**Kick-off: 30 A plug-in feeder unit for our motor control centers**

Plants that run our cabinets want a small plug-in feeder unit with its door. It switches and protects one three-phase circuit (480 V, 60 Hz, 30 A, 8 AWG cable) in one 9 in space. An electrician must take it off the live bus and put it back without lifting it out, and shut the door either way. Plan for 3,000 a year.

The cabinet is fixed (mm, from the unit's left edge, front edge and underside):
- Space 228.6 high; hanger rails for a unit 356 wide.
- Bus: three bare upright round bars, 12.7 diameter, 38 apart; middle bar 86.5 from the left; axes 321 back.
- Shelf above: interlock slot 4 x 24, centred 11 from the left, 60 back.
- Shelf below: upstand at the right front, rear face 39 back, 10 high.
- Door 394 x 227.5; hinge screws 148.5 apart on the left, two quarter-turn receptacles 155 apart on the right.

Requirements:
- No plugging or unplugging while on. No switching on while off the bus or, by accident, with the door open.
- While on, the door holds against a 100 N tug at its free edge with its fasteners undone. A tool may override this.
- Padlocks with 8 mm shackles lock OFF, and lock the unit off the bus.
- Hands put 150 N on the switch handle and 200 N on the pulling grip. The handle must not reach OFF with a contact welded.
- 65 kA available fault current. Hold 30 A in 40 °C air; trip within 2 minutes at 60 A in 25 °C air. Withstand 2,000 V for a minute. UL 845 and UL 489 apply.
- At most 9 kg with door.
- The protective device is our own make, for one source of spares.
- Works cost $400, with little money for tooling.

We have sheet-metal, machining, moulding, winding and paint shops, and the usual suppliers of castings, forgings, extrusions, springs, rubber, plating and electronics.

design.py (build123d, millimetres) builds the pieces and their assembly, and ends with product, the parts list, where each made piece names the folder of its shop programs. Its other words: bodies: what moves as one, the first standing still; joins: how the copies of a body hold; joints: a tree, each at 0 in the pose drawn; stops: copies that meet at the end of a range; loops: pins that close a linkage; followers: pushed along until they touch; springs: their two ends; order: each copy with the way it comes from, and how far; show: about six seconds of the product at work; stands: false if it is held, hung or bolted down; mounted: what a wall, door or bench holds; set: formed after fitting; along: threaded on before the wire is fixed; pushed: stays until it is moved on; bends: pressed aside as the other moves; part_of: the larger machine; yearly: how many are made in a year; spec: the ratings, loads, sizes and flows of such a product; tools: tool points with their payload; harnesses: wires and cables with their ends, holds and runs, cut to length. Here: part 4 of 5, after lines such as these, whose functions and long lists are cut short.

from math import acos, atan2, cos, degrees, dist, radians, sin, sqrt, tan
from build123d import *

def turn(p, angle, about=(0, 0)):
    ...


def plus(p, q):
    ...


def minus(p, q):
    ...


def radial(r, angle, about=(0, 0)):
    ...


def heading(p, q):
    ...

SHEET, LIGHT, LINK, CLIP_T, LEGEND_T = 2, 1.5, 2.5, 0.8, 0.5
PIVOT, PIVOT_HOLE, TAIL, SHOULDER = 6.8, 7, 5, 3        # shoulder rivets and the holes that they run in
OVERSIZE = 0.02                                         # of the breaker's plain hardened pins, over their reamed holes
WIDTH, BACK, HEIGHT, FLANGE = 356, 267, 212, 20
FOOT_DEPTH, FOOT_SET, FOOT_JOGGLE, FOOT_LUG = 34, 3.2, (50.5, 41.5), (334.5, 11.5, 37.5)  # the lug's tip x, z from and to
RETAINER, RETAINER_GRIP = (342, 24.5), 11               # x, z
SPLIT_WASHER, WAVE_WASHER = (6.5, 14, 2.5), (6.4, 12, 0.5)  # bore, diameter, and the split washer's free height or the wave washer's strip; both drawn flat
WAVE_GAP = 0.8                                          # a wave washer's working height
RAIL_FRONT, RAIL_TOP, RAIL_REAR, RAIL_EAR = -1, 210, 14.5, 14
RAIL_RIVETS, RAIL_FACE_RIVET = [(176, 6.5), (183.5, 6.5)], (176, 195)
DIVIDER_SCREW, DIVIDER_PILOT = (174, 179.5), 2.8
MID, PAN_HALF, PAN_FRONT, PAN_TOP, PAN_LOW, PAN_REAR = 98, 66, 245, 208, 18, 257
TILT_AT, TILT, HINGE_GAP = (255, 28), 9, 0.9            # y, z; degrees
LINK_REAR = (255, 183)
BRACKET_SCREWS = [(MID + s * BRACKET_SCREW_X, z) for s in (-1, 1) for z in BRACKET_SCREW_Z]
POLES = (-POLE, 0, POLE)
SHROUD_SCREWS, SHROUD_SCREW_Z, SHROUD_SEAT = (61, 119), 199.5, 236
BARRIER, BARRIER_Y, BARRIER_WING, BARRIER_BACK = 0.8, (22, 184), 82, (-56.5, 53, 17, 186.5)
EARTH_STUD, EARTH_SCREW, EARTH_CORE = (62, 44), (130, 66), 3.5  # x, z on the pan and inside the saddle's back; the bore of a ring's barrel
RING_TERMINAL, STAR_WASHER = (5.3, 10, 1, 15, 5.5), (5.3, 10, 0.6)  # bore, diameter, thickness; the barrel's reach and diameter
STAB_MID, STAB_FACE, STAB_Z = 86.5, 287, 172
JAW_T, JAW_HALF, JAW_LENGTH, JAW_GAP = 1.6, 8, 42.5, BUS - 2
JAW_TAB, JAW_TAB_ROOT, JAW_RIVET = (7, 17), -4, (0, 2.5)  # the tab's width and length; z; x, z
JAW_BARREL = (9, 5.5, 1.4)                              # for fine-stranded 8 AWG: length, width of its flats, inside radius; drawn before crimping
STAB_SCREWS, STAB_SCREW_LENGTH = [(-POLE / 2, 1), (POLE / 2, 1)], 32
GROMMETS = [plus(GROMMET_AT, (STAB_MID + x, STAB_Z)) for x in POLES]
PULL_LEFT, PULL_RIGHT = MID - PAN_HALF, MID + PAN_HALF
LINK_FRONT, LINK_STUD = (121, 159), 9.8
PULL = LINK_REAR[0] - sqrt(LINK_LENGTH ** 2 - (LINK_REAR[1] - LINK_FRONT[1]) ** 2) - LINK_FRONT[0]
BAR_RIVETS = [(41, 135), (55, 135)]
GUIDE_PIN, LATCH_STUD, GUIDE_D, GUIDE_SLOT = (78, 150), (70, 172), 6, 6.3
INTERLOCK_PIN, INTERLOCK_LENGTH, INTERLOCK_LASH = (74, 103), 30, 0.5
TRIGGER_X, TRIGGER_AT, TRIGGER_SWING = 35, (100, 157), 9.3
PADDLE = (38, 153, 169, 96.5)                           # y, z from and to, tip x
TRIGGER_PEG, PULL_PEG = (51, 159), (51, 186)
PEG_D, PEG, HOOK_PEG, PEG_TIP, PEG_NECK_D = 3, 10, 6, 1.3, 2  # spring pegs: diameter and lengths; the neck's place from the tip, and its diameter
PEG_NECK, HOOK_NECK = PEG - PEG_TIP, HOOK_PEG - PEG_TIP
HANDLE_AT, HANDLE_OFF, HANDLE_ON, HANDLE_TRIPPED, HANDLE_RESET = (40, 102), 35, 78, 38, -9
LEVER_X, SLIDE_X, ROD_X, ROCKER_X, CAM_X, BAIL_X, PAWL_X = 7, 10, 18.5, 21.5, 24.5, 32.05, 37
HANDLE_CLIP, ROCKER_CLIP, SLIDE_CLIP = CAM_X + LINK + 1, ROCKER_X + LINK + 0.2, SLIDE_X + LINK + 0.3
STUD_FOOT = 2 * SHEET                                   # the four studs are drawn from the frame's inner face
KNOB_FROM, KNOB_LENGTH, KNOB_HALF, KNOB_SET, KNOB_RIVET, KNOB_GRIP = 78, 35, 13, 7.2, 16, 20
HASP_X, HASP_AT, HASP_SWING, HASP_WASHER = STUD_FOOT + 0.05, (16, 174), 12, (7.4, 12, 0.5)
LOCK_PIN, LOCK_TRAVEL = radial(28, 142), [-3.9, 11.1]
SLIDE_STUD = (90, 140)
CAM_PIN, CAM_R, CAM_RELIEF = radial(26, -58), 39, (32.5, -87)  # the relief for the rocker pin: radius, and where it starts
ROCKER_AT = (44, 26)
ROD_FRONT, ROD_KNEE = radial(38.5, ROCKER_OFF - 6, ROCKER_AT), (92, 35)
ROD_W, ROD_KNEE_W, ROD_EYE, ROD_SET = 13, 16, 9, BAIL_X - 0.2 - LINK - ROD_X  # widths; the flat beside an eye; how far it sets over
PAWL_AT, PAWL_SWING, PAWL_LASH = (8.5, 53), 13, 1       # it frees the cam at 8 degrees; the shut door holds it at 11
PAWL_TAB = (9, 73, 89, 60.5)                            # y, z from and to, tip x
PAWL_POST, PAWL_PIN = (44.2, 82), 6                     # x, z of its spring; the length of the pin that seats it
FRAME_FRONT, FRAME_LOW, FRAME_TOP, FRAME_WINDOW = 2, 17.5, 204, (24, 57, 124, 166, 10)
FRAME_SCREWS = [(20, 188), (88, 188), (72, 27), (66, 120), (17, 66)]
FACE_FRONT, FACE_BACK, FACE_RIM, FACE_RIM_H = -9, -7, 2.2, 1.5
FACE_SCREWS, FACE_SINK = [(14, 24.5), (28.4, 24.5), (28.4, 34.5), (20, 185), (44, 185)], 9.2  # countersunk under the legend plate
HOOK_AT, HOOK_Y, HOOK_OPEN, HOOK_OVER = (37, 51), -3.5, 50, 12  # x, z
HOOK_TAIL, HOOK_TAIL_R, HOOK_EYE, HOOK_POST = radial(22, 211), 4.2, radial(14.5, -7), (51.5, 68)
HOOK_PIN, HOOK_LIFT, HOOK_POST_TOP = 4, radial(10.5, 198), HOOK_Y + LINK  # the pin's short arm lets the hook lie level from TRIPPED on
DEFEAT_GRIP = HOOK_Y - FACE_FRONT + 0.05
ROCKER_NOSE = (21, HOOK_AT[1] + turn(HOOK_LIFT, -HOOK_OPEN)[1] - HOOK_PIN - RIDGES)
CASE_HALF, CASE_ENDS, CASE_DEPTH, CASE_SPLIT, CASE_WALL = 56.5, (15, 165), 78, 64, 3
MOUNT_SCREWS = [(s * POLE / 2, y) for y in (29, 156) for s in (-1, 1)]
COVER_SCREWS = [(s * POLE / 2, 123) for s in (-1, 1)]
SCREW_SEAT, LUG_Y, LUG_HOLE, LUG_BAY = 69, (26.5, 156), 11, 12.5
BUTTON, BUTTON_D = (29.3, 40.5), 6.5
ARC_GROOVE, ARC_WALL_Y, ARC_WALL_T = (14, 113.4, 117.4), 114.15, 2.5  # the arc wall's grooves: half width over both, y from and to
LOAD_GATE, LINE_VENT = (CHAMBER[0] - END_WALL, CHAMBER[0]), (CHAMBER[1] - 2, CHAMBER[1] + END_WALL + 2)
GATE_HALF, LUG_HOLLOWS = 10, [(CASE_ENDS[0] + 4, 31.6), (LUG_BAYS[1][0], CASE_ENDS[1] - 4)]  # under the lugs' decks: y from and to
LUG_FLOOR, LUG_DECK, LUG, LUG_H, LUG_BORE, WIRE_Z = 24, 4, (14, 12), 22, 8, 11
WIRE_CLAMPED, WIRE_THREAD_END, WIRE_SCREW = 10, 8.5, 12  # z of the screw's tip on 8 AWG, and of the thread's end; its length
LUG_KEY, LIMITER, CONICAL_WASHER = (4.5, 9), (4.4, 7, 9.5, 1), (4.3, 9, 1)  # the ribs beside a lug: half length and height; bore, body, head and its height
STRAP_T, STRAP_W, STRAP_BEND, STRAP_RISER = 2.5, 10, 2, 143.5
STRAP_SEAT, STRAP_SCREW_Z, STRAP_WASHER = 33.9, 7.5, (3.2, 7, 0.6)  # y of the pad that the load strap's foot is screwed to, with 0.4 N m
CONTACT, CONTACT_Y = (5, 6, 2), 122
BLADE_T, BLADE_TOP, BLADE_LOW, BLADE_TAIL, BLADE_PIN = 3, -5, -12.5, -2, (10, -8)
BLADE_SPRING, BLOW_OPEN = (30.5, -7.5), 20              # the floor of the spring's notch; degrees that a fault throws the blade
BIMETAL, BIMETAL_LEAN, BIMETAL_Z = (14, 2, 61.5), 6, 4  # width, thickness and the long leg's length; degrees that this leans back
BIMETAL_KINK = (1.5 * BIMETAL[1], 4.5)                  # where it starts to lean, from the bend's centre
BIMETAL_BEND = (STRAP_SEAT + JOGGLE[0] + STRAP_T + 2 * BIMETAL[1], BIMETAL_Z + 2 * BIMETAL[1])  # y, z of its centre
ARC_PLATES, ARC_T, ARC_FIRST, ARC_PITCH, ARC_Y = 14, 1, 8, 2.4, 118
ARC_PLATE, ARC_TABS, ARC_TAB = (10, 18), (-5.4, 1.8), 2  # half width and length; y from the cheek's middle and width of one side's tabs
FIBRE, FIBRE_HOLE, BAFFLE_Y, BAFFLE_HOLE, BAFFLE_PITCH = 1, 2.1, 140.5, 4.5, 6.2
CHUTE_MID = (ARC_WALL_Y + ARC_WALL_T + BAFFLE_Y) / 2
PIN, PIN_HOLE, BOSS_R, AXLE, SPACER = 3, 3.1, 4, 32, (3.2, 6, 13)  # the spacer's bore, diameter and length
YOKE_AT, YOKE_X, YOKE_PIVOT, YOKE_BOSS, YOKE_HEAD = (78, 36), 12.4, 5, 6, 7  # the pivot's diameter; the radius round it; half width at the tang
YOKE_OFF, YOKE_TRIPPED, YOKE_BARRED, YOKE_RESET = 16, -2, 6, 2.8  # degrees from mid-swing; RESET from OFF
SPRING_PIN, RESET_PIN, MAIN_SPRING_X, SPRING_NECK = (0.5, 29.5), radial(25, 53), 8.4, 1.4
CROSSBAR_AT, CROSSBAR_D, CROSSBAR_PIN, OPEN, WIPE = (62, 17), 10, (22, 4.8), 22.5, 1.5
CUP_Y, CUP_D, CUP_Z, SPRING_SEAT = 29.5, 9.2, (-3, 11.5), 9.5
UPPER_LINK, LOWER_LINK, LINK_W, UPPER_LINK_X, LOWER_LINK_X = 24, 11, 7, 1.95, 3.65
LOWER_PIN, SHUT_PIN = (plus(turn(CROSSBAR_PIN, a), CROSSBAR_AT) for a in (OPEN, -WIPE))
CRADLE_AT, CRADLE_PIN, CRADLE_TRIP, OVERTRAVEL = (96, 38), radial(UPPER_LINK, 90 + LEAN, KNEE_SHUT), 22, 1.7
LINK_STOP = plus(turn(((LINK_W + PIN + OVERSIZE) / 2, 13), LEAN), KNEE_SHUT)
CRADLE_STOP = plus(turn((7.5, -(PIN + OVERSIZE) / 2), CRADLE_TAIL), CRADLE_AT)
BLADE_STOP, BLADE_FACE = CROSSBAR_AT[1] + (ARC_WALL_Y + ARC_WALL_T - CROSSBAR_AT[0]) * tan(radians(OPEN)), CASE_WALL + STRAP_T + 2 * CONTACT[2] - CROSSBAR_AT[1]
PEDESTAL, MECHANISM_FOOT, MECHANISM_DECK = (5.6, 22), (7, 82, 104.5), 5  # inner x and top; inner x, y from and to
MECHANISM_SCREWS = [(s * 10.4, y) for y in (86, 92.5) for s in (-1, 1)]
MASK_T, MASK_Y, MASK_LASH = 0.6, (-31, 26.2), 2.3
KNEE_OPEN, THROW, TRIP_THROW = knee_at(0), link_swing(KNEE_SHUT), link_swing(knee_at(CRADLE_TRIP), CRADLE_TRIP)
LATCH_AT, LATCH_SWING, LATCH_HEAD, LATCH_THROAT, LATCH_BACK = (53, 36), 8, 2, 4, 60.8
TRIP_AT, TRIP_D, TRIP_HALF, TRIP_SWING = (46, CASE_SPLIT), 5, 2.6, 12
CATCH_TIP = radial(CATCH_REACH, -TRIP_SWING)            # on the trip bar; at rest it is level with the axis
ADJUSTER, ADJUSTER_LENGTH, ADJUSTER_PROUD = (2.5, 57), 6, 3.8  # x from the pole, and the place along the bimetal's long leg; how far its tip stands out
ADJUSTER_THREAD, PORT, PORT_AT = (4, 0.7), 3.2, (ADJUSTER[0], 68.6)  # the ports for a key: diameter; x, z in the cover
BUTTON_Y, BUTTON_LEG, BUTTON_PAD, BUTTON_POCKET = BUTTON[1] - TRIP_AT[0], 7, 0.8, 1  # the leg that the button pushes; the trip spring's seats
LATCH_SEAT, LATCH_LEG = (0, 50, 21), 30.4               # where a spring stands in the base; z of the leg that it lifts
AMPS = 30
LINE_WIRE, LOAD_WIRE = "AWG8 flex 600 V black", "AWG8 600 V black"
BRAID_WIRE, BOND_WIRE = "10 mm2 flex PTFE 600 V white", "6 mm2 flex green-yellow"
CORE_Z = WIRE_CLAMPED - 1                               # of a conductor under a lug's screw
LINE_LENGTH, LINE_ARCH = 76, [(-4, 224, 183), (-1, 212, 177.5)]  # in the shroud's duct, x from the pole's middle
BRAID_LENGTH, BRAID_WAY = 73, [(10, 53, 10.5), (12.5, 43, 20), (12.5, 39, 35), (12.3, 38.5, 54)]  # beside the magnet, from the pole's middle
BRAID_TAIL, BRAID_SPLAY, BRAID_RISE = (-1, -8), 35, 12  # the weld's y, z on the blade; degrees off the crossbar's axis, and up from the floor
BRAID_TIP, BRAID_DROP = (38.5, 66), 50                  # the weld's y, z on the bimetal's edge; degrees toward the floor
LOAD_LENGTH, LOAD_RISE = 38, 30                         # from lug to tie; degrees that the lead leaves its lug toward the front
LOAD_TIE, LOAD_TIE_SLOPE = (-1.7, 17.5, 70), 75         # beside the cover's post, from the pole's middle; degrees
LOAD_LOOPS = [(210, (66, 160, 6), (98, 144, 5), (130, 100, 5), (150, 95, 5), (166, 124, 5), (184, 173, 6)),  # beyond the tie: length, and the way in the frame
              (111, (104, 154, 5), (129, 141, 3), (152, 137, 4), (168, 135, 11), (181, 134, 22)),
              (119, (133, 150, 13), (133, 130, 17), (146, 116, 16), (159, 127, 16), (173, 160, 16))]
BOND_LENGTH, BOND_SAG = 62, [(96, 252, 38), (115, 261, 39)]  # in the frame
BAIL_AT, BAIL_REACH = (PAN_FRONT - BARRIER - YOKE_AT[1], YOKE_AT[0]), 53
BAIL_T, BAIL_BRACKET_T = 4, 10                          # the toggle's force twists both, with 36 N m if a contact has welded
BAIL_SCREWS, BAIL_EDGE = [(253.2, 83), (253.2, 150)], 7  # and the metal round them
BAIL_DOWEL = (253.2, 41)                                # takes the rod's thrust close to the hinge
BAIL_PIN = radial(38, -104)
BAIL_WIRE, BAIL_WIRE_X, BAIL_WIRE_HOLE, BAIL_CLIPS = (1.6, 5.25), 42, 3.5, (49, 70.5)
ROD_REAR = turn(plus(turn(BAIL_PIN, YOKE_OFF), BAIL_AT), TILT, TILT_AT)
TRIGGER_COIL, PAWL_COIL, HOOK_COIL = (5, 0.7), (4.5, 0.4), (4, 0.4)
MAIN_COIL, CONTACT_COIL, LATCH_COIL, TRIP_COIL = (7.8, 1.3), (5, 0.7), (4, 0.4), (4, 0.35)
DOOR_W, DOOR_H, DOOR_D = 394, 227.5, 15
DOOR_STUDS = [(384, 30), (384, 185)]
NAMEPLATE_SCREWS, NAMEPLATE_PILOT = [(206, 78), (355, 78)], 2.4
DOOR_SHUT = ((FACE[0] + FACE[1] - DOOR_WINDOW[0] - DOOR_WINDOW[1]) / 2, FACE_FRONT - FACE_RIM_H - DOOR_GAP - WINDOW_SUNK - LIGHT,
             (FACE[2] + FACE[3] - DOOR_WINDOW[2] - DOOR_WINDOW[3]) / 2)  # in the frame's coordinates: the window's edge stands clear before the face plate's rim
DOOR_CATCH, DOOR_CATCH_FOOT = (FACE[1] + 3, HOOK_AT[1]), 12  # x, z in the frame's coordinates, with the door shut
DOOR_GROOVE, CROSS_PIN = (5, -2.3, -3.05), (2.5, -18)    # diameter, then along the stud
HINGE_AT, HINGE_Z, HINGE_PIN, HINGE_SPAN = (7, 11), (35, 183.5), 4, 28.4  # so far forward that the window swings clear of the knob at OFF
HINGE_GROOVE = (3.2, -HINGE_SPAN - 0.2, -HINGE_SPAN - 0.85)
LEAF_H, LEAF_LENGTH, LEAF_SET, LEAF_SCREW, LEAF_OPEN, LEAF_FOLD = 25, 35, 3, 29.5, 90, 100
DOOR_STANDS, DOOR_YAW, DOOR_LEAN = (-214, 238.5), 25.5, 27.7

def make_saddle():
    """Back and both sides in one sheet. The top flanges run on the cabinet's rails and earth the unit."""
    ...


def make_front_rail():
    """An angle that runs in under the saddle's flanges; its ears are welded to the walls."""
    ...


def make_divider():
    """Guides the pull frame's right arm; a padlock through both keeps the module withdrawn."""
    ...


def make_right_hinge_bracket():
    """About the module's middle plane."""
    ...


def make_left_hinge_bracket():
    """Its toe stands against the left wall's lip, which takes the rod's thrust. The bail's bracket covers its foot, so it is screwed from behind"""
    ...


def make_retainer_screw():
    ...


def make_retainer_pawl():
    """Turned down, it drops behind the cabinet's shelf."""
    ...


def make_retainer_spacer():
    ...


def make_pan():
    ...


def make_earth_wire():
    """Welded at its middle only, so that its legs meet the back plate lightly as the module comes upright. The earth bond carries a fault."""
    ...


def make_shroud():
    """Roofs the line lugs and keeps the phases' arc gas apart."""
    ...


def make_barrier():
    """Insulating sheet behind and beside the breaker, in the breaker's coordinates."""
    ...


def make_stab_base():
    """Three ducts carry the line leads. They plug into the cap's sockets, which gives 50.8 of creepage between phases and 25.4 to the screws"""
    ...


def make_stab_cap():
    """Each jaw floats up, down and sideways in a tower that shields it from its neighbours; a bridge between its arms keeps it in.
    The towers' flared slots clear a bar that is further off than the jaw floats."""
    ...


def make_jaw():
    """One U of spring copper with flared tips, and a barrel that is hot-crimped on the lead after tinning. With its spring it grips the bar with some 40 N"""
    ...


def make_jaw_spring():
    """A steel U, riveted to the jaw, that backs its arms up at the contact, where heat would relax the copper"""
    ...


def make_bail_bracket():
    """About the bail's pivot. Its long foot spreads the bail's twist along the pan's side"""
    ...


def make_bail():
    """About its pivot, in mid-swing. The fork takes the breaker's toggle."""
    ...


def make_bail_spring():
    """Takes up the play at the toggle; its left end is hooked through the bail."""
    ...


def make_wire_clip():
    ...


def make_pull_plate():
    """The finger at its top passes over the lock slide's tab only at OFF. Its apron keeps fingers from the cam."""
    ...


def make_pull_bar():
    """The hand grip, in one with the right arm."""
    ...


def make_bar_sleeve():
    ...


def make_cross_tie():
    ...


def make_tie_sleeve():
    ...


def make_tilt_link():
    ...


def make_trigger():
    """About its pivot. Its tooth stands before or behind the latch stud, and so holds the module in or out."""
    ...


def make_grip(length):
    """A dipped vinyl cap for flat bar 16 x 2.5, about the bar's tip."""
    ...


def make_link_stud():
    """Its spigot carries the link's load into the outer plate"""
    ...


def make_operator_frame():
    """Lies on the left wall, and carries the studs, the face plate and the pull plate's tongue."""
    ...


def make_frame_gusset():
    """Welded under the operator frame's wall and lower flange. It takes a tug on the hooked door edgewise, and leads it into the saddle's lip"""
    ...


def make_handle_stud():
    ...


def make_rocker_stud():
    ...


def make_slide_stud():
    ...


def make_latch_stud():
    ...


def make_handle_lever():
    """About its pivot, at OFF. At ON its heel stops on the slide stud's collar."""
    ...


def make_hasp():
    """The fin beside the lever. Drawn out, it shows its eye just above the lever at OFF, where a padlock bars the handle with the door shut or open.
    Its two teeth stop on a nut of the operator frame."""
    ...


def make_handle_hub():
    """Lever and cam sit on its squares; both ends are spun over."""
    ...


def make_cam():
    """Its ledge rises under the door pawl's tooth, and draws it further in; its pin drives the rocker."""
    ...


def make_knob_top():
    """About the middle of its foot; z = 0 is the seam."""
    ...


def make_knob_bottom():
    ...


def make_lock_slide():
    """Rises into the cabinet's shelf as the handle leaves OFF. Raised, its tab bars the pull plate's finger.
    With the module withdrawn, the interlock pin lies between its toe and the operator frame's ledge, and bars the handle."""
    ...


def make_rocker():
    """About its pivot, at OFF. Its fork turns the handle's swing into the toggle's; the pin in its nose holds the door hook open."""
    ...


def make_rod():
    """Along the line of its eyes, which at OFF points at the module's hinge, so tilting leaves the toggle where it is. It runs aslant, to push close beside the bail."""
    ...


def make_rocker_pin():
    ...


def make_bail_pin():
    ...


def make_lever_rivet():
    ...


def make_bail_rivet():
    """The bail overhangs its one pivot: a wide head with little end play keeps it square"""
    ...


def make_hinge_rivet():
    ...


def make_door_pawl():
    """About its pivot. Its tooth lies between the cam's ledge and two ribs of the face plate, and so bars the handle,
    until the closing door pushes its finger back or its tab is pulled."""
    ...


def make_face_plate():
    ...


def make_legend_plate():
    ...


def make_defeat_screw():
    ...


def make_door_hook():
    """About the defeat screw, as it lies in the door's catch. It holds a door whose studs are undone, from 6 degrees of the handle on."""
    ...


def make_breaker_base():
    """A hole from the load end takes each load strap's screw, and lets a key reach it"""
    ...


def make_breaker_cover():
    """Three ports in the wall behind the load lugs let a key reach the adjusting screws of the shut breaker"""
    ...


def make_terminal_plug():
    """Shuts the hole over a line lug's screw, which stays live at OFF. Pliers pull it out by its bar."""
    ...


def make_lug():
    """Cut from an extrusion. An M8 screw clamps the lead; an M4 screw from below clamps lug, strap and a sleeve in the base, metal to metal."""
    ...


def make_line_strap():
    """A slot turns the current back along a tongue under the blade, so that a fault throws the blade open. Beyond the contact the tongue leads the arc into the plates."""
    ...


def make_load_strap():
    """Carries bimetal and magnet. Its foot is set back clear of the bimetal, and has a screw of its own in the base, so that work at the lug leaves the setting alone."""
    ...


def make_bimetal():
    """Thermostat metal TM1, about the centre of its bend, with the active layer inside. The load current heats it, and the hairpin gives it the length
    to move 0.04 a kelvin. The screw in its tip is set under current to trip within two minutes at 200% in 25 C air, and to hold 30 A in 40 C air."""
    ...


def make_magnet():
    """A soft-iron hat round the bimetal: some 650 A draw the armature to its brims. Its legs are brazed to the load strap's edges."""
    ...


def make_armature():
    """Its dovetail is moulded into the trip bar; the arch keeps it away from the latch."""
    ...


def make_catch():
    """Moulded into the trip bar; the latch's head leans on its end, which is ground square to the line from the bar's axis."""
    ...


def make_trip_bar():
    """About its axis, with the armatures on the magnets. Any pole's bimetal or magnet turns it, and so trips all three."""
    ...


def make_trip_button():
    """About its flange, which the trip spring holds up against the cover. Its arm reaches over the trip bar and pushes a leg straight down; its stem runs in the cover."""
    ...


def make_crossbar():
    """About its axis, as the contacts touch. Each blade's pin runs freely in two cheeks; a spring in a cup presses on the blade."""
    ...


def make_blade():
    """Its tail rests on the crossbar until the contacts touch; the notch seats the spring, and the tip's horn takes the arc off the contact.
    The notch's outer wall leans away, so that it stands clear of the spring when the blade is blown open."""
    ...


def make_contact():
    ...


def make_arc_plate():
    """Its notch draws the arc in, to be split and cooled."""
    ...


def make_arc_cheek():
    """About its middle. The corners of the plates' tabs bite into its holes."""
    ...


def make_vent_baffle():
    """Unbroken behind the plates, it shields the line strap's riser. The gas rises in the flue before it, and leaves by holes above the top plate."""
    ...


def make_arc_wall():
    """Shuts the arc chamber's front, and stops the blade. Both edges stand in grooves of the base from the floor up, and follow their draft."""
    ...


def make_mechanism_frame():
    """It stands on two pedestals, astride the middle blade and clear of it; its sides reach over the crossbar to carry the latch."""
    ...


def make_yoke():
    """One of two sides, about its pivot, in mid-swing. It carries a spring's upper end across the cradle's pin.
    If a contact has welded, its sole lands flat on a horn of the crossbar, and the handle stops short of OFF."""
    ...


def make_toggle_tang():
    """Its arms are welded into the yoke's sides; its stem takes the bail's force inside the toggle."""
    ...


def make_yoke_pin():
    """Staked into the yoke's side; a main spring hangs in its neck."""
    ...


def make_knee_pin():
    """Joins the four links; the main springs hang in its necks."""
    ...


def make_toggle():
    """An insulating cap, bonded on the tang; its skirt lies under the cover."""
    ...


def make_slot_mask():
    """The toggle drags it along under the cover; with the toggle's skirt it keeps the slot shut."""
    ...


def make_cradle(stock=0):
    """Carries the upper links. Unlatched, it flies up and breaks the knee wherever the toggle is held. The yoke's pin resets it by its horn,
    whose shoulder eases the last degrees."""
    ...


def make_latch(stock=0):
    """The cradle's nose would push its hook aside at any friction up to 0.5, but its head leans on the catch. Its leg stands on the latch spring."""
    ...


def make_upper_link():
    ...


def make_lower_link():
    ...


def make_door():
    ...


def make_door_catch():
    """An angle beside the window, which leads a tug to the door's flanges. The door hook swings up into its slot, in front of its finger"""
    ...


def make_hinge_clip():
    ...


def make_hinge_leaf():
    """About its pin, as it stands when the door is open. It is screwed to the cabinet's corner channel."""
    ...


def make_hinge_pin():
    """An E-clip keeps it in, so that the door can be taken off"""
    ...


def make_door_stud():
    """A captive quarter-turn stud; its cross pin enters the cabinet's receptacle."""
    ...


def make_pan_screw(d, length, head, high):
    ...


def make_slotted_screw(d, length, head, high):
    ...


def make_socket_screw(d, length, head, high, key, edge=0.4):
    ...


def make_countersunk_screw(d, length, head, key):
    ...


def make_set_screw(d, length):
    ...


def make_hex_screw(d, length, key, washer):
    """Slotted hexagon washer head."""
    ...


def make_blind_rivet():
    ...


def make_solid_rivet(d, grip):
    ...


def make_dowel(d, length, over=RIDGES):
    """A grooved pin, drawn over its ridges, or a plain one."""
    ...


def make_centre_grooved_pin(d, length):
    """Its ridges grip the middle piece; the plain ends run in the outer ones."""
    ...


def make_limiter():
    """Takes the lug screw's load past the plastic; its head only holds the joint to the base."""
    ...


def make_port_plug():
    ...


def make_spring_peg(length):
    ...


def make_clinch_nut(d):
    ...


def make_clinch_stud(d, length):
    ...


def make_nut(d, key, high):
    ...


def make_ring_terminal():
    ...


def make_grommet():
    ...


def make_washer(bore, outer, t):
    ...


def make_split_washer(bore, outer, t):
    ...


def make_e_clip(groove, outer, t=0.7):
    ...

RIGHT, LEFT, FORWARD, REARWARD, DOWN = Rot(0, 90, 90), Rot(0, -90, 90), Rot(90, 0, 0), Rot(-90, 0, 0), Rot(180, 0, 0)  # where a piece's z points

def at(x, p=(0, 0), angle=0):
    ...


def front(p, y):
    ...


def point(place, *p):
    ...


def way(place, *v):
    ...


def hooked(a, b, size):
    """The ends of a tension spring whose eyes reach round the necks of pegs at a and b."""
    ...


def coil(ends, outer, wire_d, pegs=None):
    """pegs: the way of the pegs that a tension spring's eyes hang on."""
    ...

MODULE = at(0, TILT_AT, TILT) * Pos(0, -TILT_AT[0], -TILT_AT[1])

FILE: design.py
STABS = MODULE * Pos(STAB_MID, STAB_FACE, STAB_Z)
JAWS = [STABS * Pos(x, CLIP_T, 0) for x in POLES]
BAIL = MODULE * at(BAIL_X, BAIL_AT, YOKE_OFF)
BREAKER = MODULE * Pos(MID, PAN_FRONT - BARRIER, 0) * FORWARD
CROSSBAR = BREAKER * at(0, CROSSBAR_AT, OPEN)
YOKE = BREAKER * at(0, YOKE_AT, YOKE_OFF)
TRIP_BAR = BREAKER * at(0, TRIP_AT, TRIP_SWING)
KNOB = at(LEVER_X + LINK / 2 + KNOB_SET, HANDLE_AT, HANDLE_OFF) * Pos(0, -KNOB_FROM, 0)
HOOK = front(HOOK_AT, HOOK_Y) * Rot(0, HOOK_OPEN, 0)
RETAINING = front(RETAINER, FOOT_DEPTH - SHEET - WAVE_GAP - SPLIT_WASHER[2]) * FORWARD
DOOR = Pos(*DOOR_STANDS, DOOR_D * sin(radians(DOOR_LEAN))) * Rot(0, 0, DOOR_YAW) * Rot(-DOOR_LEAN, 0, 0)
HINGES = [DOOR * Pos(*HINGE_AT, z) for z in HINGE_Z]
HINGE_PINS = [place * Pos(0, 0, HINGE_SPAN / 2) for place in (HINGES[0], HINGES[1] * DOWN)]
STUDS = [DOOR * front(c, -WAVE_GAP) * FORWARD * Rot(0, 0, 20) for c in DOOR_STUDS]
EARTHS = [MODULE * front(EARTH_STUD, PAN_FRONT + SHEET) * REARWARD, front(EARTH_SCREW, BACK) * FORWARD * Rot(0, 0, -105)]
BRACKET_SEATS = [front(c, BACK) * out * Pos(0, 0, SHEET) for c, out in zip(BRACKET_SCREWS, (REARWARD, REARWARD, FORWARD, FORWARD))]
LINK_TOP = turn(LINK_REAR, TILT, TILT_AT)
LINK_X = (PULL_LEFT - 0.3 - LINK, PULL_RIGHT + 0.3)
LUGS = [BREAKER * Pos(x, y, LUG_FLOOR + STRAP_T) for y in LUG_Y for x in POLES]
BIMETALS = [BREAKER * at(x, BIMETAL_BEND) for x in POLES]
STRAP_SCREWS = [BREAKER * Pos(x, LUG_HOLLOWS[0][1] - 0.1, STRAP_SCREW_Z) * FORWARD for x in POLES]
MASK_Z = CASE_DEPTH - CASE_WALL - MASK_T - 0.1
MASK_SHIFT = (MASK_Z + MASK_T / 2 - YOKE_AT[1]) * tan(radians(YOKE_OFF)) - MASK_LASH

TRIGGER_SPRING = hooked((PULL_LEFT + PEG_NECK, *PULL_PEG), (TRIGGER_X + PEG_NECK, *TRIGGER_PEG), TRIGGER_COIL)
PAWL_SPRING = [(PAWL_POST[0], y, PAWL_POST[1]) for y in (FACE_BACK, PAWL_TAB[0])]
HOOK_SPRING = hooked((HOOK_POST[0], HOOK_Y + HOOK_NECK, HOOK_POST[1]), point(HOOK, HOOK_EYE[0], HOOK_NECK, HOOK_EYE[1]), HOOK_COIL)
MAIN_SPRINGS = [hooked(point(YOKE, s * MAIN_SPRING_X, *SPRING_PIN), point(BREAKER, s * MAIN_SPRING_X, *KNEE_OPEN), MAIN_COIL) for s in (-1, 1)]
CONTACT_SPRINGS = [(point(CROSSBAR, x, CUP_Y, SPRING_SEAT - 0.05), point(CROSSBAR, x, *plus(BLADE_SPRING, (0, 0.05)))) for x in POLES]
LATCH_SPRING = [point(BREAKER, *LATCH_SEAT[:2], z) for z in (LATCH_SEAT[2], LATCH_LEG)]
TRIP_SPRING = [point(BREAKER, *BUTTON, z) for z in (TRIP_AT[1] + BUTTON_PAD, CASE_DEPTH - CASE_WALL - BUTTON_POCKET)]

if __name__ == "__main__":
    jaw, lug, contact, arc_plate, arc_cheek = make_jaw(), make_lug(), make_contact(), make_arc_plate(), make_arc_cheek()
    lever_rivet, hinge_rivet, peg = make_lever_rivet(), make_hinge_rivet(), make_spring_peg(PEG)
    assembly = Compound(children=[
        Location() * make_saddle(),  # Saddle-1
        Location() * make_front_rail(),  # Front rail-1
        Location() * make_divider(),  # Divider-1
        *[Pos(*c, RAIL_TOP) * make_blind_rivet() for c in RAIL_RIVETS],  # Blind rivet
        front(RAIL_FACE_RIVET, RAIL_FRONT) * FORWARD * make_blind_rivet(),  # Blind rivet-3
        front(DIVIDER_SCREW, BACK + SHEET) * REARWARD * make_pan_screw(3.5, 9.5, 6.6, 2.9),  # Divider screw-1
        Pos(MID, 0, 0) * make_left_hinge_bracket(),  # Left hinge bracket-1
        Pos(MID, 0, 0) * make_right_hinge_bracket(),  # Right hinge bracket-1
        *[place * make_hex_screw(6, 8, 9.5, 13) for place in BRACKET_SEATS],  # Bracket screw
        *[place * DOWN * Pos(0, 0, 2 * SHEET) * make_clinch_nut(6) for place in BRACKET_SEATS],  # Bracket nut
        RETAINING * make_retainer_screw(),  # Retainer screw-1
        RETAINING * Pos(0, 0, -SPLIT_WASHER[2]) * make_split_washer(*SPLIT_WASHER),  # Split washer-1
        RETAINING * Pos(0, 0, -SPLIT_WASHER[2] - WAVE_GAP) * make_washer(*WAVE_WASHER),  # Wave washer-1
        RETAINING * Pos(0, 0, -RETAINER_GRIP) * make_retainer_spacer(),  # Retainer spacer-1
        RETAINING * Pos(0, 0, -RETAINER_GRIP - LINK) * make_retainer_pawl(),  # Retainer pawl-1

        MODULE * make_pan(),  # Pan-1
        at(PULL_LEFT + SHEET + HINGE_GAP, TILT_AT) * LEFT * hinge_rivet,  # Hinge rivet-1
        at(PULL_RIGHT - SHEET - HINGE_GAP, TILT_AT) * RIGHT * hinge_rivet,  # Hinge rivet-2
        at(PULL_LEFT, LINK_TOP) * LEFT * hinge_rivet,  # Hinge rivet-3
        at(PULL_RIGHT, LINK_TOP) * RIGHT * hinge_rivet,  # Hinge rivet-4
        *[MODULE * front(c, PAN_FRONT) * REARWARD * make_grommet() for c in GROMMETS],  # Grommet
        *[MODULE * front(plus(c, (MID, 0)), PAN_FRONT + SHEET) * REARWARD * make_clinch_nut(4) for c in MOUNT_SCREWS],  # Breaker nut
        *[MODULE * Pos(x, PAN_FRONT + SHEET, SHROUD_SCREW_Z) * REARWARD * make_clinch_nut(5) for x in SHROUD_SCREWS],  # Shroud nut
        MODULE * make_earth_wire(),  # Earth wire-1
        EARTHS[0] * Pos(0, 0, -SHEET) * make_clinch_stud(5, 10),  # Earth stud-1
        *[place * make_ring_terminal() for place in EARTHS],  # Earth terminal
        *[place * Pos(0, 0, RING_TERMINAL[2]) * make_washer(*STAR_WASHER) for place in EARTHS],  # Earth washer
        EARTHS[0] * Pos(0, 0, RING_TERMINAL[2] + STAR_WASHER[2]) * make_nut(5, 8, 4.7),  # Earth nut-1
        EARTHS[1] * Pos(0, 0, RING_TERMINAL[2] + STAR_WASHER[2]) * make_socket_screw(5, 6, 9.5, 2.75, 3, 2.3),  # Earth screw-1
        front(EARTH_SCREW, BACK + SHEET) * REARWARD * make_clinch_nut(5),  # Saddle nut-1
        MODULE * make_shroud(),  # Shroud-1
        *[MODULE * Pos(x, SHROUD_SEAT, SHROUD_SCREW_Z) * FORWARD * make_hex_screw(5, 16, 8, 11) for x in SHROUD_SCREWS],  # Shroud screw
        BREAKER * make_barrier(),  # Barrier-1
        STABS * make_stab_base(),  # Stab base-1
        STABS * make_stab_cap(),  # Stab cap-1
        *[place * jaw for place in JAWS],  # Jaw
        *[place * make_jaw_spring() for place in JAWS],  # Jaw spring
        *[place * front(JAW_RIVET, -CLIP_T) * FORWARD * make_solid_rivet(3, CLIP_T + JAW_T) for place in JAWS],  # Jaw rivet
        *[STABS * front(c, PAN_FRONT - STAB_FACE) * FORWARD * make_pan_screw(4.2, STAB_SCREW_LENGTH, 8, 3.4) for c in STAB_SCREWS],  # Stab screw
        MODULE * at(PULL_LEFT - BAIL_BRACKET_T, BAIL_AT) * make_bail_bracket(),  # Bail bracket-1
        MODULE * at(PULL_LEFT + SHEET + 0.3, BAIL_DOWEL) * LEFT * make_dowel(TAIL, 12),  # Bail dowel-1
        *[MODULE * at(PULL_LEFT - BAIL_BRACKET_T, c) * LEFT * make_pan_screw(4, 16, 8, 3.1) for c in BAIL_SCREWS],  # Bail screw
        *[MODULE * at(PULL_LEFT + SHEET, c) * RIGHT * make_clinch_nut(4) for c in BAIL_SCREWS],  # Bail nut
        MODULE * at(PULL_LEFT, BAIL_AT) * RIGHT * make_bail_rivet(),  # Bail rivet-1
        BAIL * make_bail(),  # Bail-1
        BAIL * at(0, BAIL_PIN) * LEFT * make_bail_pin(),  # Bail pin-1
        BAIL * Pos(0, -BAIL_REACH - BAIL_T - BAIL_WIRE[0] / 2, 0) * make_bail_spring(),  # Bail spring-1
        *[BAIL * Pos(x - BAIL_X, -BAIL_REACH - BAIL_T, BAIL_WIRE[1]) * make_wire_clip() for x in BAIL_CLIPS],  # Wire clip

        at(PULL_LEFT) * make_pull_plate(),  # Pull plate-1
        Location() * make_pull_bar(),  # Pull bar-1
        *[at(PULL_LEFT, c) * LEFT * make_solid_rivet(3, 2 * LINK) for c in BAR_RIVETS],  # Bar rivet
        Location() * make_bar_sleeve(),  # Bar sleeve-1
        at(MID) * make_cross_tie(),  # Cross tie-1
        at(MID) * make_tie_sleeve(),  # Tie sleeve-1

        at(PULL_LEFT + LINK, INTERLOCK_PIN) * LEFT * make_dowel(GUIDE_D, INTERLOCK_LENGTH),  # Interlock pin-1
        at(PULL_RIGHT - LINK, GUIDE_PIN) * RIGHT * make_dowel(GUIDE_D, 12),  # Guide pin-1
        *[at(x, LINK_FRONT, heading(LINK_FRONT, LINK_TOP)) * make_tilt_link() for x in LINK_X],  # Tilt link
        *[at(x, LINK_FRONT) * out * make_link_stud() for x, out in ((PULL_LEFT, LEFT), (PULL_RIGHT, RIGHT))],  # Link stud
        *[at(x, LINK_FRONT) * out * Pos(0, 0, 2 * LINK) * make_washer(5.3, 10, WAVE_WASHER[2]) for x, out in ((PULL_LEFT, RIGHT), (PULL_RIGHT, LEFT))],  # Link washer
        *[at(x, LINK_FRONT) * out * Pos(0, 0, 2 * LINK + WAVE_WASHER[2]) * make_socket_screw(5, 8, 8.5, 5, 4) for x, out in ((PULL_LEFT, RIGHT), (PULL_RIGHT, LEFT))],  # Link screw
        at(TRIGGER_X, TRIGGER_AT) * make_trigger(),  # Trigger-1
        at(PULL_LEFT + LINK, TRIGGER_AT) * RIGHT * lever_rivet,  # Lever rivet-1
        Pos(PADDLE[3], PADDLE[0], (PADDLE[1] + PADDLE[2]) / 2) * make_grip(28),  # Trigger grip-1
        at(PULL_LEFT, PULL_PEG) * RIGHT * peg,  # Spring peg-1
        at(TRIGGER_X, TRIGGER_PEG) * RIGHT * peg,  # Spring peg-2
        coil(TRIGGER_SPRING, *TRIGGER_COIL, (1, 0, 0)),  # Trigger spring-1

        Location() * make_operator_frame(),  # Operator frame-1
        Pos(0, 0, FRAME_LOW - SHEET) * make_frame_gusset(),  # Frame gusset-1
        *[at(STUD_FOOT, c) * RIGHT * make_clinch_nut(5) for c in FRAME_SCREWS],  # Frame nut
        *[at(0, c) * LEFT * make_socket_screw(5, 6, 9.5, 2.75, 3, 2.3) for c in FRAME_SCREWS],  # Frame screw
        at(STUD_FOOT, HANDLE_AT) * RIGHT * make_handle_stud(),  # Handle stud-1
        at(STUD_FOOT, ROCKER_AT) * RIGHT * make_rocker_stud(),  # Rocker stud-1
        at(STUD_FOOT, SLIDE_STUD) * RIGHT * make_slide_stud(),  # Slide stud-1
        at(STUD_FOOT, LATCH_STUD) * RIGHT * make_latch_stud(),  # Latch stud-1
        *[at(x, c) * RIGHT * make_e_clip(6, 12) for x, c in ((HANDLE_CLIP, HANDLE_AT), (SLIDE_CLIP, SLIDE_STUD), (ROCKER_CLIP, ROCKER_AT))],  # Stud clip
        at(LEVER_X, HANDLE_AT) * make_handle_lever(),  # Handle lever-1
        at(LEVER_X + LINK, HANDLE_AT) * RIGHT * make_handle_hub(),  # Handle hub-1
        at(CAM_X, HANDLE_AT) * make_cam(),  # Cam-1
        at(LEVER_X + LINK, plus(LOCK_PIN, HANDLE_AT)) * RIGHT * lever_rivet,  # Lever rivet-2
        at(CAM_X, plus(CAM_PIN, HANDLE_AT)) * LEFT * lever_rivet,  # Lever rivet-3
        KNOB * make_knob_top(),  # Knob top-1
        KNOB * make_knob_bottom(),  # Knob bottom-1
        KNOB * Pos(0, -KNOB_RIVET, KNOB_GRIP / 2) * make_solid_rivet(4, KNOB_GRIP),  # Knob rivet-1
        at(SLIDE_X) * make_lock_slide(),  # Lock slide-1
        at(ROCKER_X, ROCKER_AT) * make_rocker(),  # Rocker-1
        at(ROCKER_X, ROD_FRONT) * LEFT * make_rocker_pin(),  # Rocker pin-1
        at(ROD_X, ROD_FRONT, heading(ROD_FRONT, ROD_REAR)) * make_rod(),  # Rod-1
        *[at(x - 0.2, c) * LEFT * make_e_clip(5, 11) for x, c in ((ROD_X, ROD_FRONT), (ROD_X + ROD_SET, ROD_REAR))],  # Pin clip
        at(ROCKER_X, ROCKER_NOSE) * RIGHT * make_dowel(HOOK_PIN, 10),  # Nose pin-1
        at(PAWL_X, PAWL_AT) * make_door_pawl(),  # Door pawl-1
        Pos(PAWL_TAB[3], PAWL_TAB[0], (PAWL_TAB[1] + PAWL_TAB[2]) / 2) * make_grip(13),  # Pawl grip-1
        front(PAWL_POST, PAWL_TAB[0] + LINK) * FORWARD * make_dowel(PEG_D, PAWL_PIN),  # Pawl pin-1
        at(PAWL_X - 0.5, PAWL_AT) * RIGHT * hinge_rivet,  # Hinge rivet-5
        coil(PAWL_SPRING, *PAWL_COIL),  # Pawl spring-1
        at(HASP_X) * make_hasp(),  # Hasp-1
        at(HASP_X + LINK, HASP_AT) * RIGHT * make_washer(*HASP_WASHER),  # Hasp washer-1
        at(STUD_FOOT, HASP_AT) * RIGHT * hinge_rivet,  # Hinge rivet-6
        Location() * make_face_plate(),  # Face plate-1
        Location() * make_legend_plate(),  # Legend plate-1
        *[front(c, FRAME_FRONT + SHEET) * REARWARD * make_clinch_nut(4) for c in FACE_SCREWS],  # Face nut
        *[front(c, FACE_FRONT + 0.1) * FORWARD * make_countersunk_screw(4, 16, 9, 2.5) for c in FACE_SCREWS],  # Face screw
        HOOK * Pos(0, -DEFEAT_GRIP, 0) * FORWARD * Rot(0, 0, 90) * make_defeat_screw(),  # Defeat screw-1
        HOOK * make_door_hook(),  # Door hook-1
        HOOK * front(HOOK_LIFT, 0) * REARWARD * make_dowel(HOOK_PIN, 30),  # Hook pin-1
        *[place * REARWARD * make_spring_peg(HOOK_PEG) for place in (HOOK * front(HOOK_EYE, 0), front(HOOK_POST, HOOK_Y))],  # Hook peg
        coil(HOOK_SPRING, *HOOK_COIL, (0, 1, 0)),  # Hook spring-1

        BREAKER * make_breaker_base(),  # Breaker base-1
        BREAKER * make_breaker_cover(),  # Breaker cover-1
        *[BREAKER * Pos(*c, SCREW_SEAT) * make_slotted_screw(4, 75, 8, 3.1) for c in MOUNT_SCREWS],  # Mounting screw
        *[BREAKER * Pos(*c, SCREW_SEAT) * make_pan_screw(3.5, 16, 6.6, 2.9) for c in COVER_SCREWS],  # Cover screw
        *[BREAKER * Pos(x, LUG_Y[1], CASE_DEPTH) * make_terminal_plug() for x in POLES],  # Terminal plug
        *[place * lug for place in LUGS],  # Lug
        *[place * Pos(0, 0, WIRE_CLAMPED + WIRE_SCREW) * make_set_screw(8, WIRE_SCREW) for place in LUGS],  # Wire screw
        *[place * Pos(0, 0, -STRAP_T) * DOWN * make_limiter() for place in LUGS],  # Lug sleeve
        *[place * DOWN * Pos(0, 0, STRAP_T + LUG_DECK + LIMITER[3]) * make_washer(*CONICAL_WASHER) for place in LUGS],  # Lug washer
        *[place * DOWN * Pos(0, 0, STRAP_T + LUG_DECK + LIMITER[3] + CONICAL_WASHER[2]) * make_socket_screw(4, 14, 7, 4, 3) for place in LUGS],  # Lug screw
        *[BREAKER * at(x) * make_line_strap() for x in POLES],  # Line strap
        *[BREAKER * at(x) * make_load_strap() for x in POLES],  # Load strap
        *[place * make_washer(*STRAP_WASHER) for place in STRAP_SCREWS],  # Strap washer
        *[place * Pos(0, 0, STRAP_WASHER[2]) * make_socket_screw(3, 5, 5.5, 3, 2.5) for place in STRAP_SCREWS],  # Strap screw
        *[place * make_bimetal() for place in BIMETALS],  # Bimetal
        *[BREAKER * at(x) * make_magnet() for x in POLES],  # Magnet
        *[BREAKER * Pos(x, CONTACT_Y, CASE_WALL + STRAP_T) * contact for x in POLES],  # Contact
        *[CROSSBAR * Pos(x, CONTACT_Y - CROSSBAR_AT[0], BLADE_FACE - CONTACT[2]) * contact for x in POLES],  # Contact
        *[BREAKER * Pos(x, ARC_Y, ARC_FIRST + k * ARC_PITCH) * Rot(0, 180 * k, 0) * arc_plate for x in POLES for k in range(ARC_PLATES)],  # Arc plate
        *[BREAKER * Pos(x, CHUTE_MID, 0) * Rot(0, 0, a) * at(-ARC_PLATE[0] - FIBRE) * arc_cheek for x in POLES for a in (0, 180)],  # Arc cheek
        *[BREAKER * Pos(x, BAFFLE_Y, 0) * make_vent_baffle() for x in POLES],  # Vent baffle
        *[BREAKER * Pos(x, ARC_WALL_Y, 0) * make_arc_wall() for x in POLES],  # Arc wall
        CROSSBAR * make_crossbar(),  # Crossbar-1
        *[CROSSBAR * at(x) * make_blade() for x in POLES],  # Blade
        *[CROSSBAR * at(x - 5, BLADE_PIN) * RIGHT * make_centre_grooved_pin(PIN, 10) for x in POLES],  # Blade pin
        *[coil(ends, *CONTACT_COIL) for ends in CONTACT_SPRINGS],  # Contact spring
        BREAKER * make_mechanism_frame(),  # Mechanism frame-1
        *[BREAKER * Pos(*c, PEDESTAL[1] - MECHANISM_DECK) * DOWN * make_pan_screw(3, 8, 5.6, 2.4) for c in MECHANISM_SCREWS],  # Mechanism screw
        BREAKER * at(0, CRADLE_AT) * make_cradle(),  # Cradle-1
        BREAKER * at(0, LATCH_AT) * make_latch(),  # Latch-1
        *[BREAKER * at(-AXLE / 2, c) * RIGHT * make_dowel(PIN, AXLE, OVERSIZE) for c in (CRADLE_AT, LATCH_AT)],  # Axle
        *[BREAKER * at(0, c) * out * Pos(0, 0, SHEET / 2 + 0.05) * make_washer(*SPACER) for c in (CRADLE_AT, LATCH_AT) for out in (LEFT, RIGHT)],  # Axle spacer
        BREAKER * at(-AXLE / 2, CRADLE_STOP) * RIGHT * make_dowel(PIN, AXLE, OVERSIZE),  # Cradle stop-1
        BREAKER * at(-3, CRADLE_PIN) * RIGHT * make_dowel(PIN, 6, OVERSIZE),  # Cradle pin-1
        BREAKER * at(-3, LINK_STOP) * RIGHT * make_dowel(PIN, 6, OVERSIZE),  # Link stop-1
        *[BREAKER * at(x, CRADLE_PIN, heading(CRADLE_PIN, KNEE_OPEN)) * make_upper_link() for x in (-UPPER_LINK_X, UPPER_LINK_X)],  # Upper link
        *[BREAKER * at(x, KNEE_OPEN, heading(KNEE_OPEN, LOWER_PIN)) * make_lower_link() for x in (-LOWER_LINK_X, LOWER_LINK_X)],  # Lower link
        BREAKER * at(0, KNEE_OPEN) * RIGHT * make_knee_pin(),  # Knee pin-1
        BREAKER * at(-5, LOWER_PIN) * RIGHT * make_dowel(PIN, 10, OVERSIZE),  # Crossbar pin-1
        *[YOKE * at(x) * make_yoke() for x in (-YOKE_X - LIGHT, YOKE_X)],  # Yoke
        YOKE * make_toggle_tang(),  # Toggle tang-1
        *[YOKE * out * Pos(0, 0, YOKE_X) * make_dowel(YOKE_PIVOT, 4, OVERSIZE) for out in (LEFT, RIGHT)],  # Yoke pivot
        *[YOKE * at(0, SPRING_PIN) * out * Pos(0, 0, -YOKE_X) * make_yoke_pin() for out in (RIGHT, LEFT)],  # Yoke pin
        YOKE * at(-14, RESET_PIN) * RIGHT * make_dowel(PIN, 28, OVERSIZE),  # Reset pin-1
        *[coil(ends, *MAIN_COIL, (1, 0, 0)) for ends in MAIN_SPRINGS],  # Main spring
        YOKE * make_toggle(),  # Toggle-1
        BREAKER * Pos(0, YOKE_AT[0] - MASK_SHIFT, MASK_Z) * make_slot_mask(),  # Slot mask-1
        TRIP_BAR * make_trip_bar(),  # Trip bar-1
        *[TRIP_BAR * at(x) * make_armature() for x in POLES],  # Armature
        TRIP_BAR * Pos(0, 0, CATCH_TIP[1]) * make_catch(),  # Catch-1
        *[place * at(0, BIMETAL_KINK, BIMETAL_LEAN) * front(ADJUSTER, BIMETAL[1] / 2 + ADJUSTER_PROUD - ADJUSTER_LENGTH) * FORWARD * make_set_screw(ADJUSTER_THREAD[0], ADJUSTER_LENGTH) for place in BIMETALS],  # Adjusting screw
        *[BREAKER * at(x) * front(c, y) * FORWARD * make_port_plug() for c, y in ((PORT_AT, LOAD_GATE[0] - 0.1), ((0, STRAP_SCREW_Z), CASE_ENDS[0] + 0.55)) for x in POLES],  # Port plug
        coil(LATCH_SPRING, *LATCH_COIL),  # Latch spring-1
        coil(TRIP_SPRING, *TRIP_COIL),  # Trip spring-1
        BREAKER * Pos(*BUTTON, CASE_DEPTH - CASE_WALL) * make_trip_button(),  # Trip button-1

        DOOR * make_door(),  # Door-1
        DOOR * front(minus(DOOR_CATCH, DOOR_SHUT[::2]), LIGHT) * make_door_catch(),  # Door catch-1
        *[DOOR * front(c, 0) * FORWARD * make_pan_screw(2.9, 6.5, 5.5, 2.4) for c in NAMEPLATE_SCREWS],  # Nameplate screw
        *[place * make_hinge_clip() for place in HINGES],  # Hinge clip
        HINGES[0] * Rot(0, 0, -LEAF_OPEN) * make_hinge_leaf(),  # Hinge leaf-1
        HINGES[1] * make_hinge_leaf(),  # Hinge leaf-2
        *[place * make_hinge_pin() for place in HINGE_PINS],  # Hinge pin
        *[place * Pos(0, 0, HINGE_GROOVE[2] + 0.02) * Rot(0, 0, 180) * make_e_clip(HINGE_GROOVE[0], 7.3, 0.6) for place in HINGE_PINS],  # Hinge retainer
        *[place * make_door_stud() for place in STUDS],  # Door stud
        *[place * Pos(0, 0, -WAVE_GAP) * make_washer(*WAVE_WASHER) for place in STUDS],  # Wave washer
        *[place * Pos(0, 0, DOOR_GROOVE[2] + 0.03) * make_e_clip(5, 11) for place in STUDS],  # Pin clip
        *[place * Pos(-6, 0, CROSS_PIN[1]) * RIGHT * make_dowel(CROSS_PIN[0], 12) for place in STUDS],  # Cross pin
    ])


# ---------------------------------------------------------------- product

def copies(name, *numbers):
    return [f"{name}-{n}" for n in numbers]


def each(name, count):
    return copies(name, *range(1, count + 1))


def made(material, finish, *names, **more):
    return {n: {"folder": n.lower().replace(" ", "_"), "material": material, "finish": finish, **more} for n in names}


def hinge(name, on, moves, place, span=None, axis=(1, 0, 0), **more):
    return {"name": name, "type": "hinge", "on": on, "moves": moves, "at": place, "axis": axis, **({"range": span} if span else {}), **more}


def slide(name, on, moves, place, axis, span, **more):
    return {"name": name, "type": "slide", "on": on, "moves": moves, "at": place, "axis": axis, "range": span, **more}


def put(names, origin=None, travel=40, **more):
    return {"put": [names] if isinstance(names, str) else names, **({"from": origin, "travel": travel} if origin else {}), **more}


def group(name, *steps):
    return {"group": name, "steps": list(steps)}


def pin(kind, d, length):
    return {"bought": f"{kind} {d}x{length}", "material": "steel", "finish": "steel", "grams": round(d * d * length / 162, 1)}


def thread(d, pitch, length):
    return [{"male": True, "d": d, "pitch": pitch, "from": [0, 0, 0], "to": [0, 0, -length]}]


GREY, PLATED, BRIGHT, BLACK, YELLOW = "#626c71 paint", "bronze", "zinc steel", "#1d1c1d plastic", "#d9b310 plastic"
XP, XN, YP, YN, ZP, ZN = (1, 0, 0), (-1, 0, 0), (0, 1, 0), (0, -1, 0), (0, 0, 1), (0, 0, -1)
OUT, IN, UP = way(BREAKER, *ZP), way(BREAKER, *ZN), way(BREAKER, *YP)  # the tilted module's front, back and top
DOOR_FRONT, DOOR_BACK, DOOR_UP = way(DOOR, *YN), way(DOOR, *YP), way(DOOR, *ZP)
PHASES = (1, 2, 3)
READY = {"trigger": TRIGGER_SWING, "pull": PULL, "door pawl": PAWL_SWING}


def terminal(on, by, place, p, out, **more):
    return {"on": on, "by": by, "at": point(place, *p), "out": way(place, *out), **more}


def line_lead(n, x):
    """Welded in the jaw's barrel by a hot crimp, and threaded through stab base and grommet with it. Its arch lets the jaw float.
    The ferrule keeps the fine strands together under the lug's screw"""
    grommet_x, grommet_z = GROMMETS[n - 1]
    route = [(grommet_x, PAN_FRONT + SHEET / 2, grommet_z), *[(MID + x + aside, y, z) for aside, y, z in LINE_ARCH]]
    return {"name": f"Line lead L{n}", "after": f"@jaw {n}",
            "ends": {"jaw": terminal(f"Jaw-{n}", "weld", JAWS[n - 1], (0, -JAW_TAB[1], JAW_T + JAW_BARREL[2] - JAW_HALF), YN),
                     "lug": terminal(f"Lug-{n + 3}", "ferrule", LUGS[n + 2], (0, LUG[1] / 2, CORE_Z), YP, after="Mounting screw-1", fitted_in_place=True)},
            "runs": [["jaw", LINE_LENGTH, *[point(MODULE, *p) for p in route], "lug"]],
            "wires": [[f"L{n}", "jaw.1", "lug.1", LINE_WIRE, AMPS]]}

def pole_braid(n, x):
    """A copper rope, welded to the blade's tail close to the crossbar's axis, and to the bimetal's tip where that stands above the open base.
    Its sleeve keeps it from shunting the trip. It has no clamp, which would hold the bimetal back"""
    pole, tail = BREAKER * at(x), CROSSBAR * at(x, BRAID_TAIL, -BRAID_RISE)
    return {"name": f"Pole braid {n}", "after": f"Blade pin-{n}",
            "ends": {"blade": terminal(f"Blade-{n}", "weld", tail, (BLADE_T / 2, 0, 0), (*radial(1, -BRAID_SPLAY), 0)),
                     "bimetal": terminal(f"Bimetal-{n}", "weld", pole, (BIMETAL[0] / 2, *BRAID_TIP), way(Rot(0, BRAID_DROP, 0), *XP), after="Mechanism screw-1")},
            "runs": [["blade", BRAID_LENGTH, *[point(pole, *p) for p in BRAID_WAY], "bimetal"]],
            "wires": [[f"T{n}", "blade.1", "bimetal.1", BRAID_WIRE, AMPS]]}


def load_lead(n, x):
    """Stranded building wire, bare under the lug's screw. A tie behind the cover's slot takes its pull, and the loop beyond takes the module's tilt."""
    pole, (length, *route, tip) = BREAKER * at(x), LOAD_LOOPS[n - 1]
    return {"name": f"Load lead T{n}", "after": "Knob rivet-1",
            "ends": {"lug": terminal(f"Lug-{n}", "screw", LUGS[n - 1], (0, -LUG_BORE / 2, CORE_Z), (0, *radial(-1, -LOAD_RISE))),
                     "feeder": {"by": "open", "at": tip, "out": tuple((Vector(route[-1]) - Vector(tip)).normalized())}},
            "holds": {"tie": {"tie": "Breaker cover-1", "at": point(pole, *LOAD_TIE), "along": way(pole, 0, *radial(1, LOAD_TIE_SLOPE))}},
            "runs": [["lug", LOAD_LENGTH, "tie", length, *route, "feeder"]],
            "wires": [[f"T{n}", "lug.1", "feeder.1", LOAD_WIRE, AMPS]]}


def earth_bond():
    """Lies along the hinge, behind the pan. Its rings bear on bare metal under serrated washers"""
    (pan, saddle), mouth = EARTHS, (RING_TERMINAL[3], 0, RING_TERMINAL[4] / 2 + 0.1)
    return {"name": "Earth bond", "after": "Earth screw-1",
            "ends": {"pan": terminal("Earth stud-1", "ring M5", pan, mouth, XP, drawn="Earth terminal-1", after="Earth terminal-1"),
                     "saddle": terminal("Earth screw-1", "ring M5", saddle, mouth, XP, drawn="Earth terminal-2")},
            "runs": [["pan", BOND_LENGTH, *BOND_SAG, "saddle"]],
            "wires": [["PE", "pan.1", "saddle.1", BOND_WIRE]]}


product = {
    "name": "Motor control center feeder bucket, 9 in, 30 A, 480 V",
    "yearly": 3000,
    "part_of": "motor control center",
    "pieces": {
        **made("steel DC01", GREY, "Saddle", "Front rail", "Divider", "Right hinge bracket", "Door", "Hinge clip", "Hinge leaf"),
        **made("steel DC01", PLATED, "Cross tie", "Tilt link", "Wire clip"),
        **made("structural steel S355", GREY, "Operator frame", "Frame gusset", "Door catch", "Left hinge bracket", "Pan", "Rod"),
        **made("structural steel S355", PLATED, "Pull plate", "Pull bar", "Trigger", "Handle lever", "Cam", "Lock slide", "Door hook", "Bail", "Rocker", "Door pawl", "Hasp"),
        **made("structural steel S355", "blackened steel", "Retainer pawl"),
        **made("steel DC01", BRIGHT, "Armature", "Cradle", "Latch", "Catch", "Upper link", "Lower link"),
        **made("structural steel S355", BRIGHT, "Mechanism frame", "Yoke", "Toggle tang"),
        **made("steel DC01", "nickel", "Magnet", "Arc plate"),
        **made("structural steel S355", "steel", "Handle stud", "Rocker stud", "Slide stud", "Latch stud"),
        **made("free-cutting steel 11SMnPb30", BRIGHT, "Retainer spacer", "Link stud", "Knee pin"),
        **made("cold-heading steel C10C", BRIGHT, "Hinge pin", "Door stud"),
        **made("cold-heading steel C10C", BRIGHT, "Hinge rivet", "Lever rivet", "Bail rivet", "Rocker pin", "Bail pin", "Handle hub", "Retainer screw", "Yoke pin", set=True),
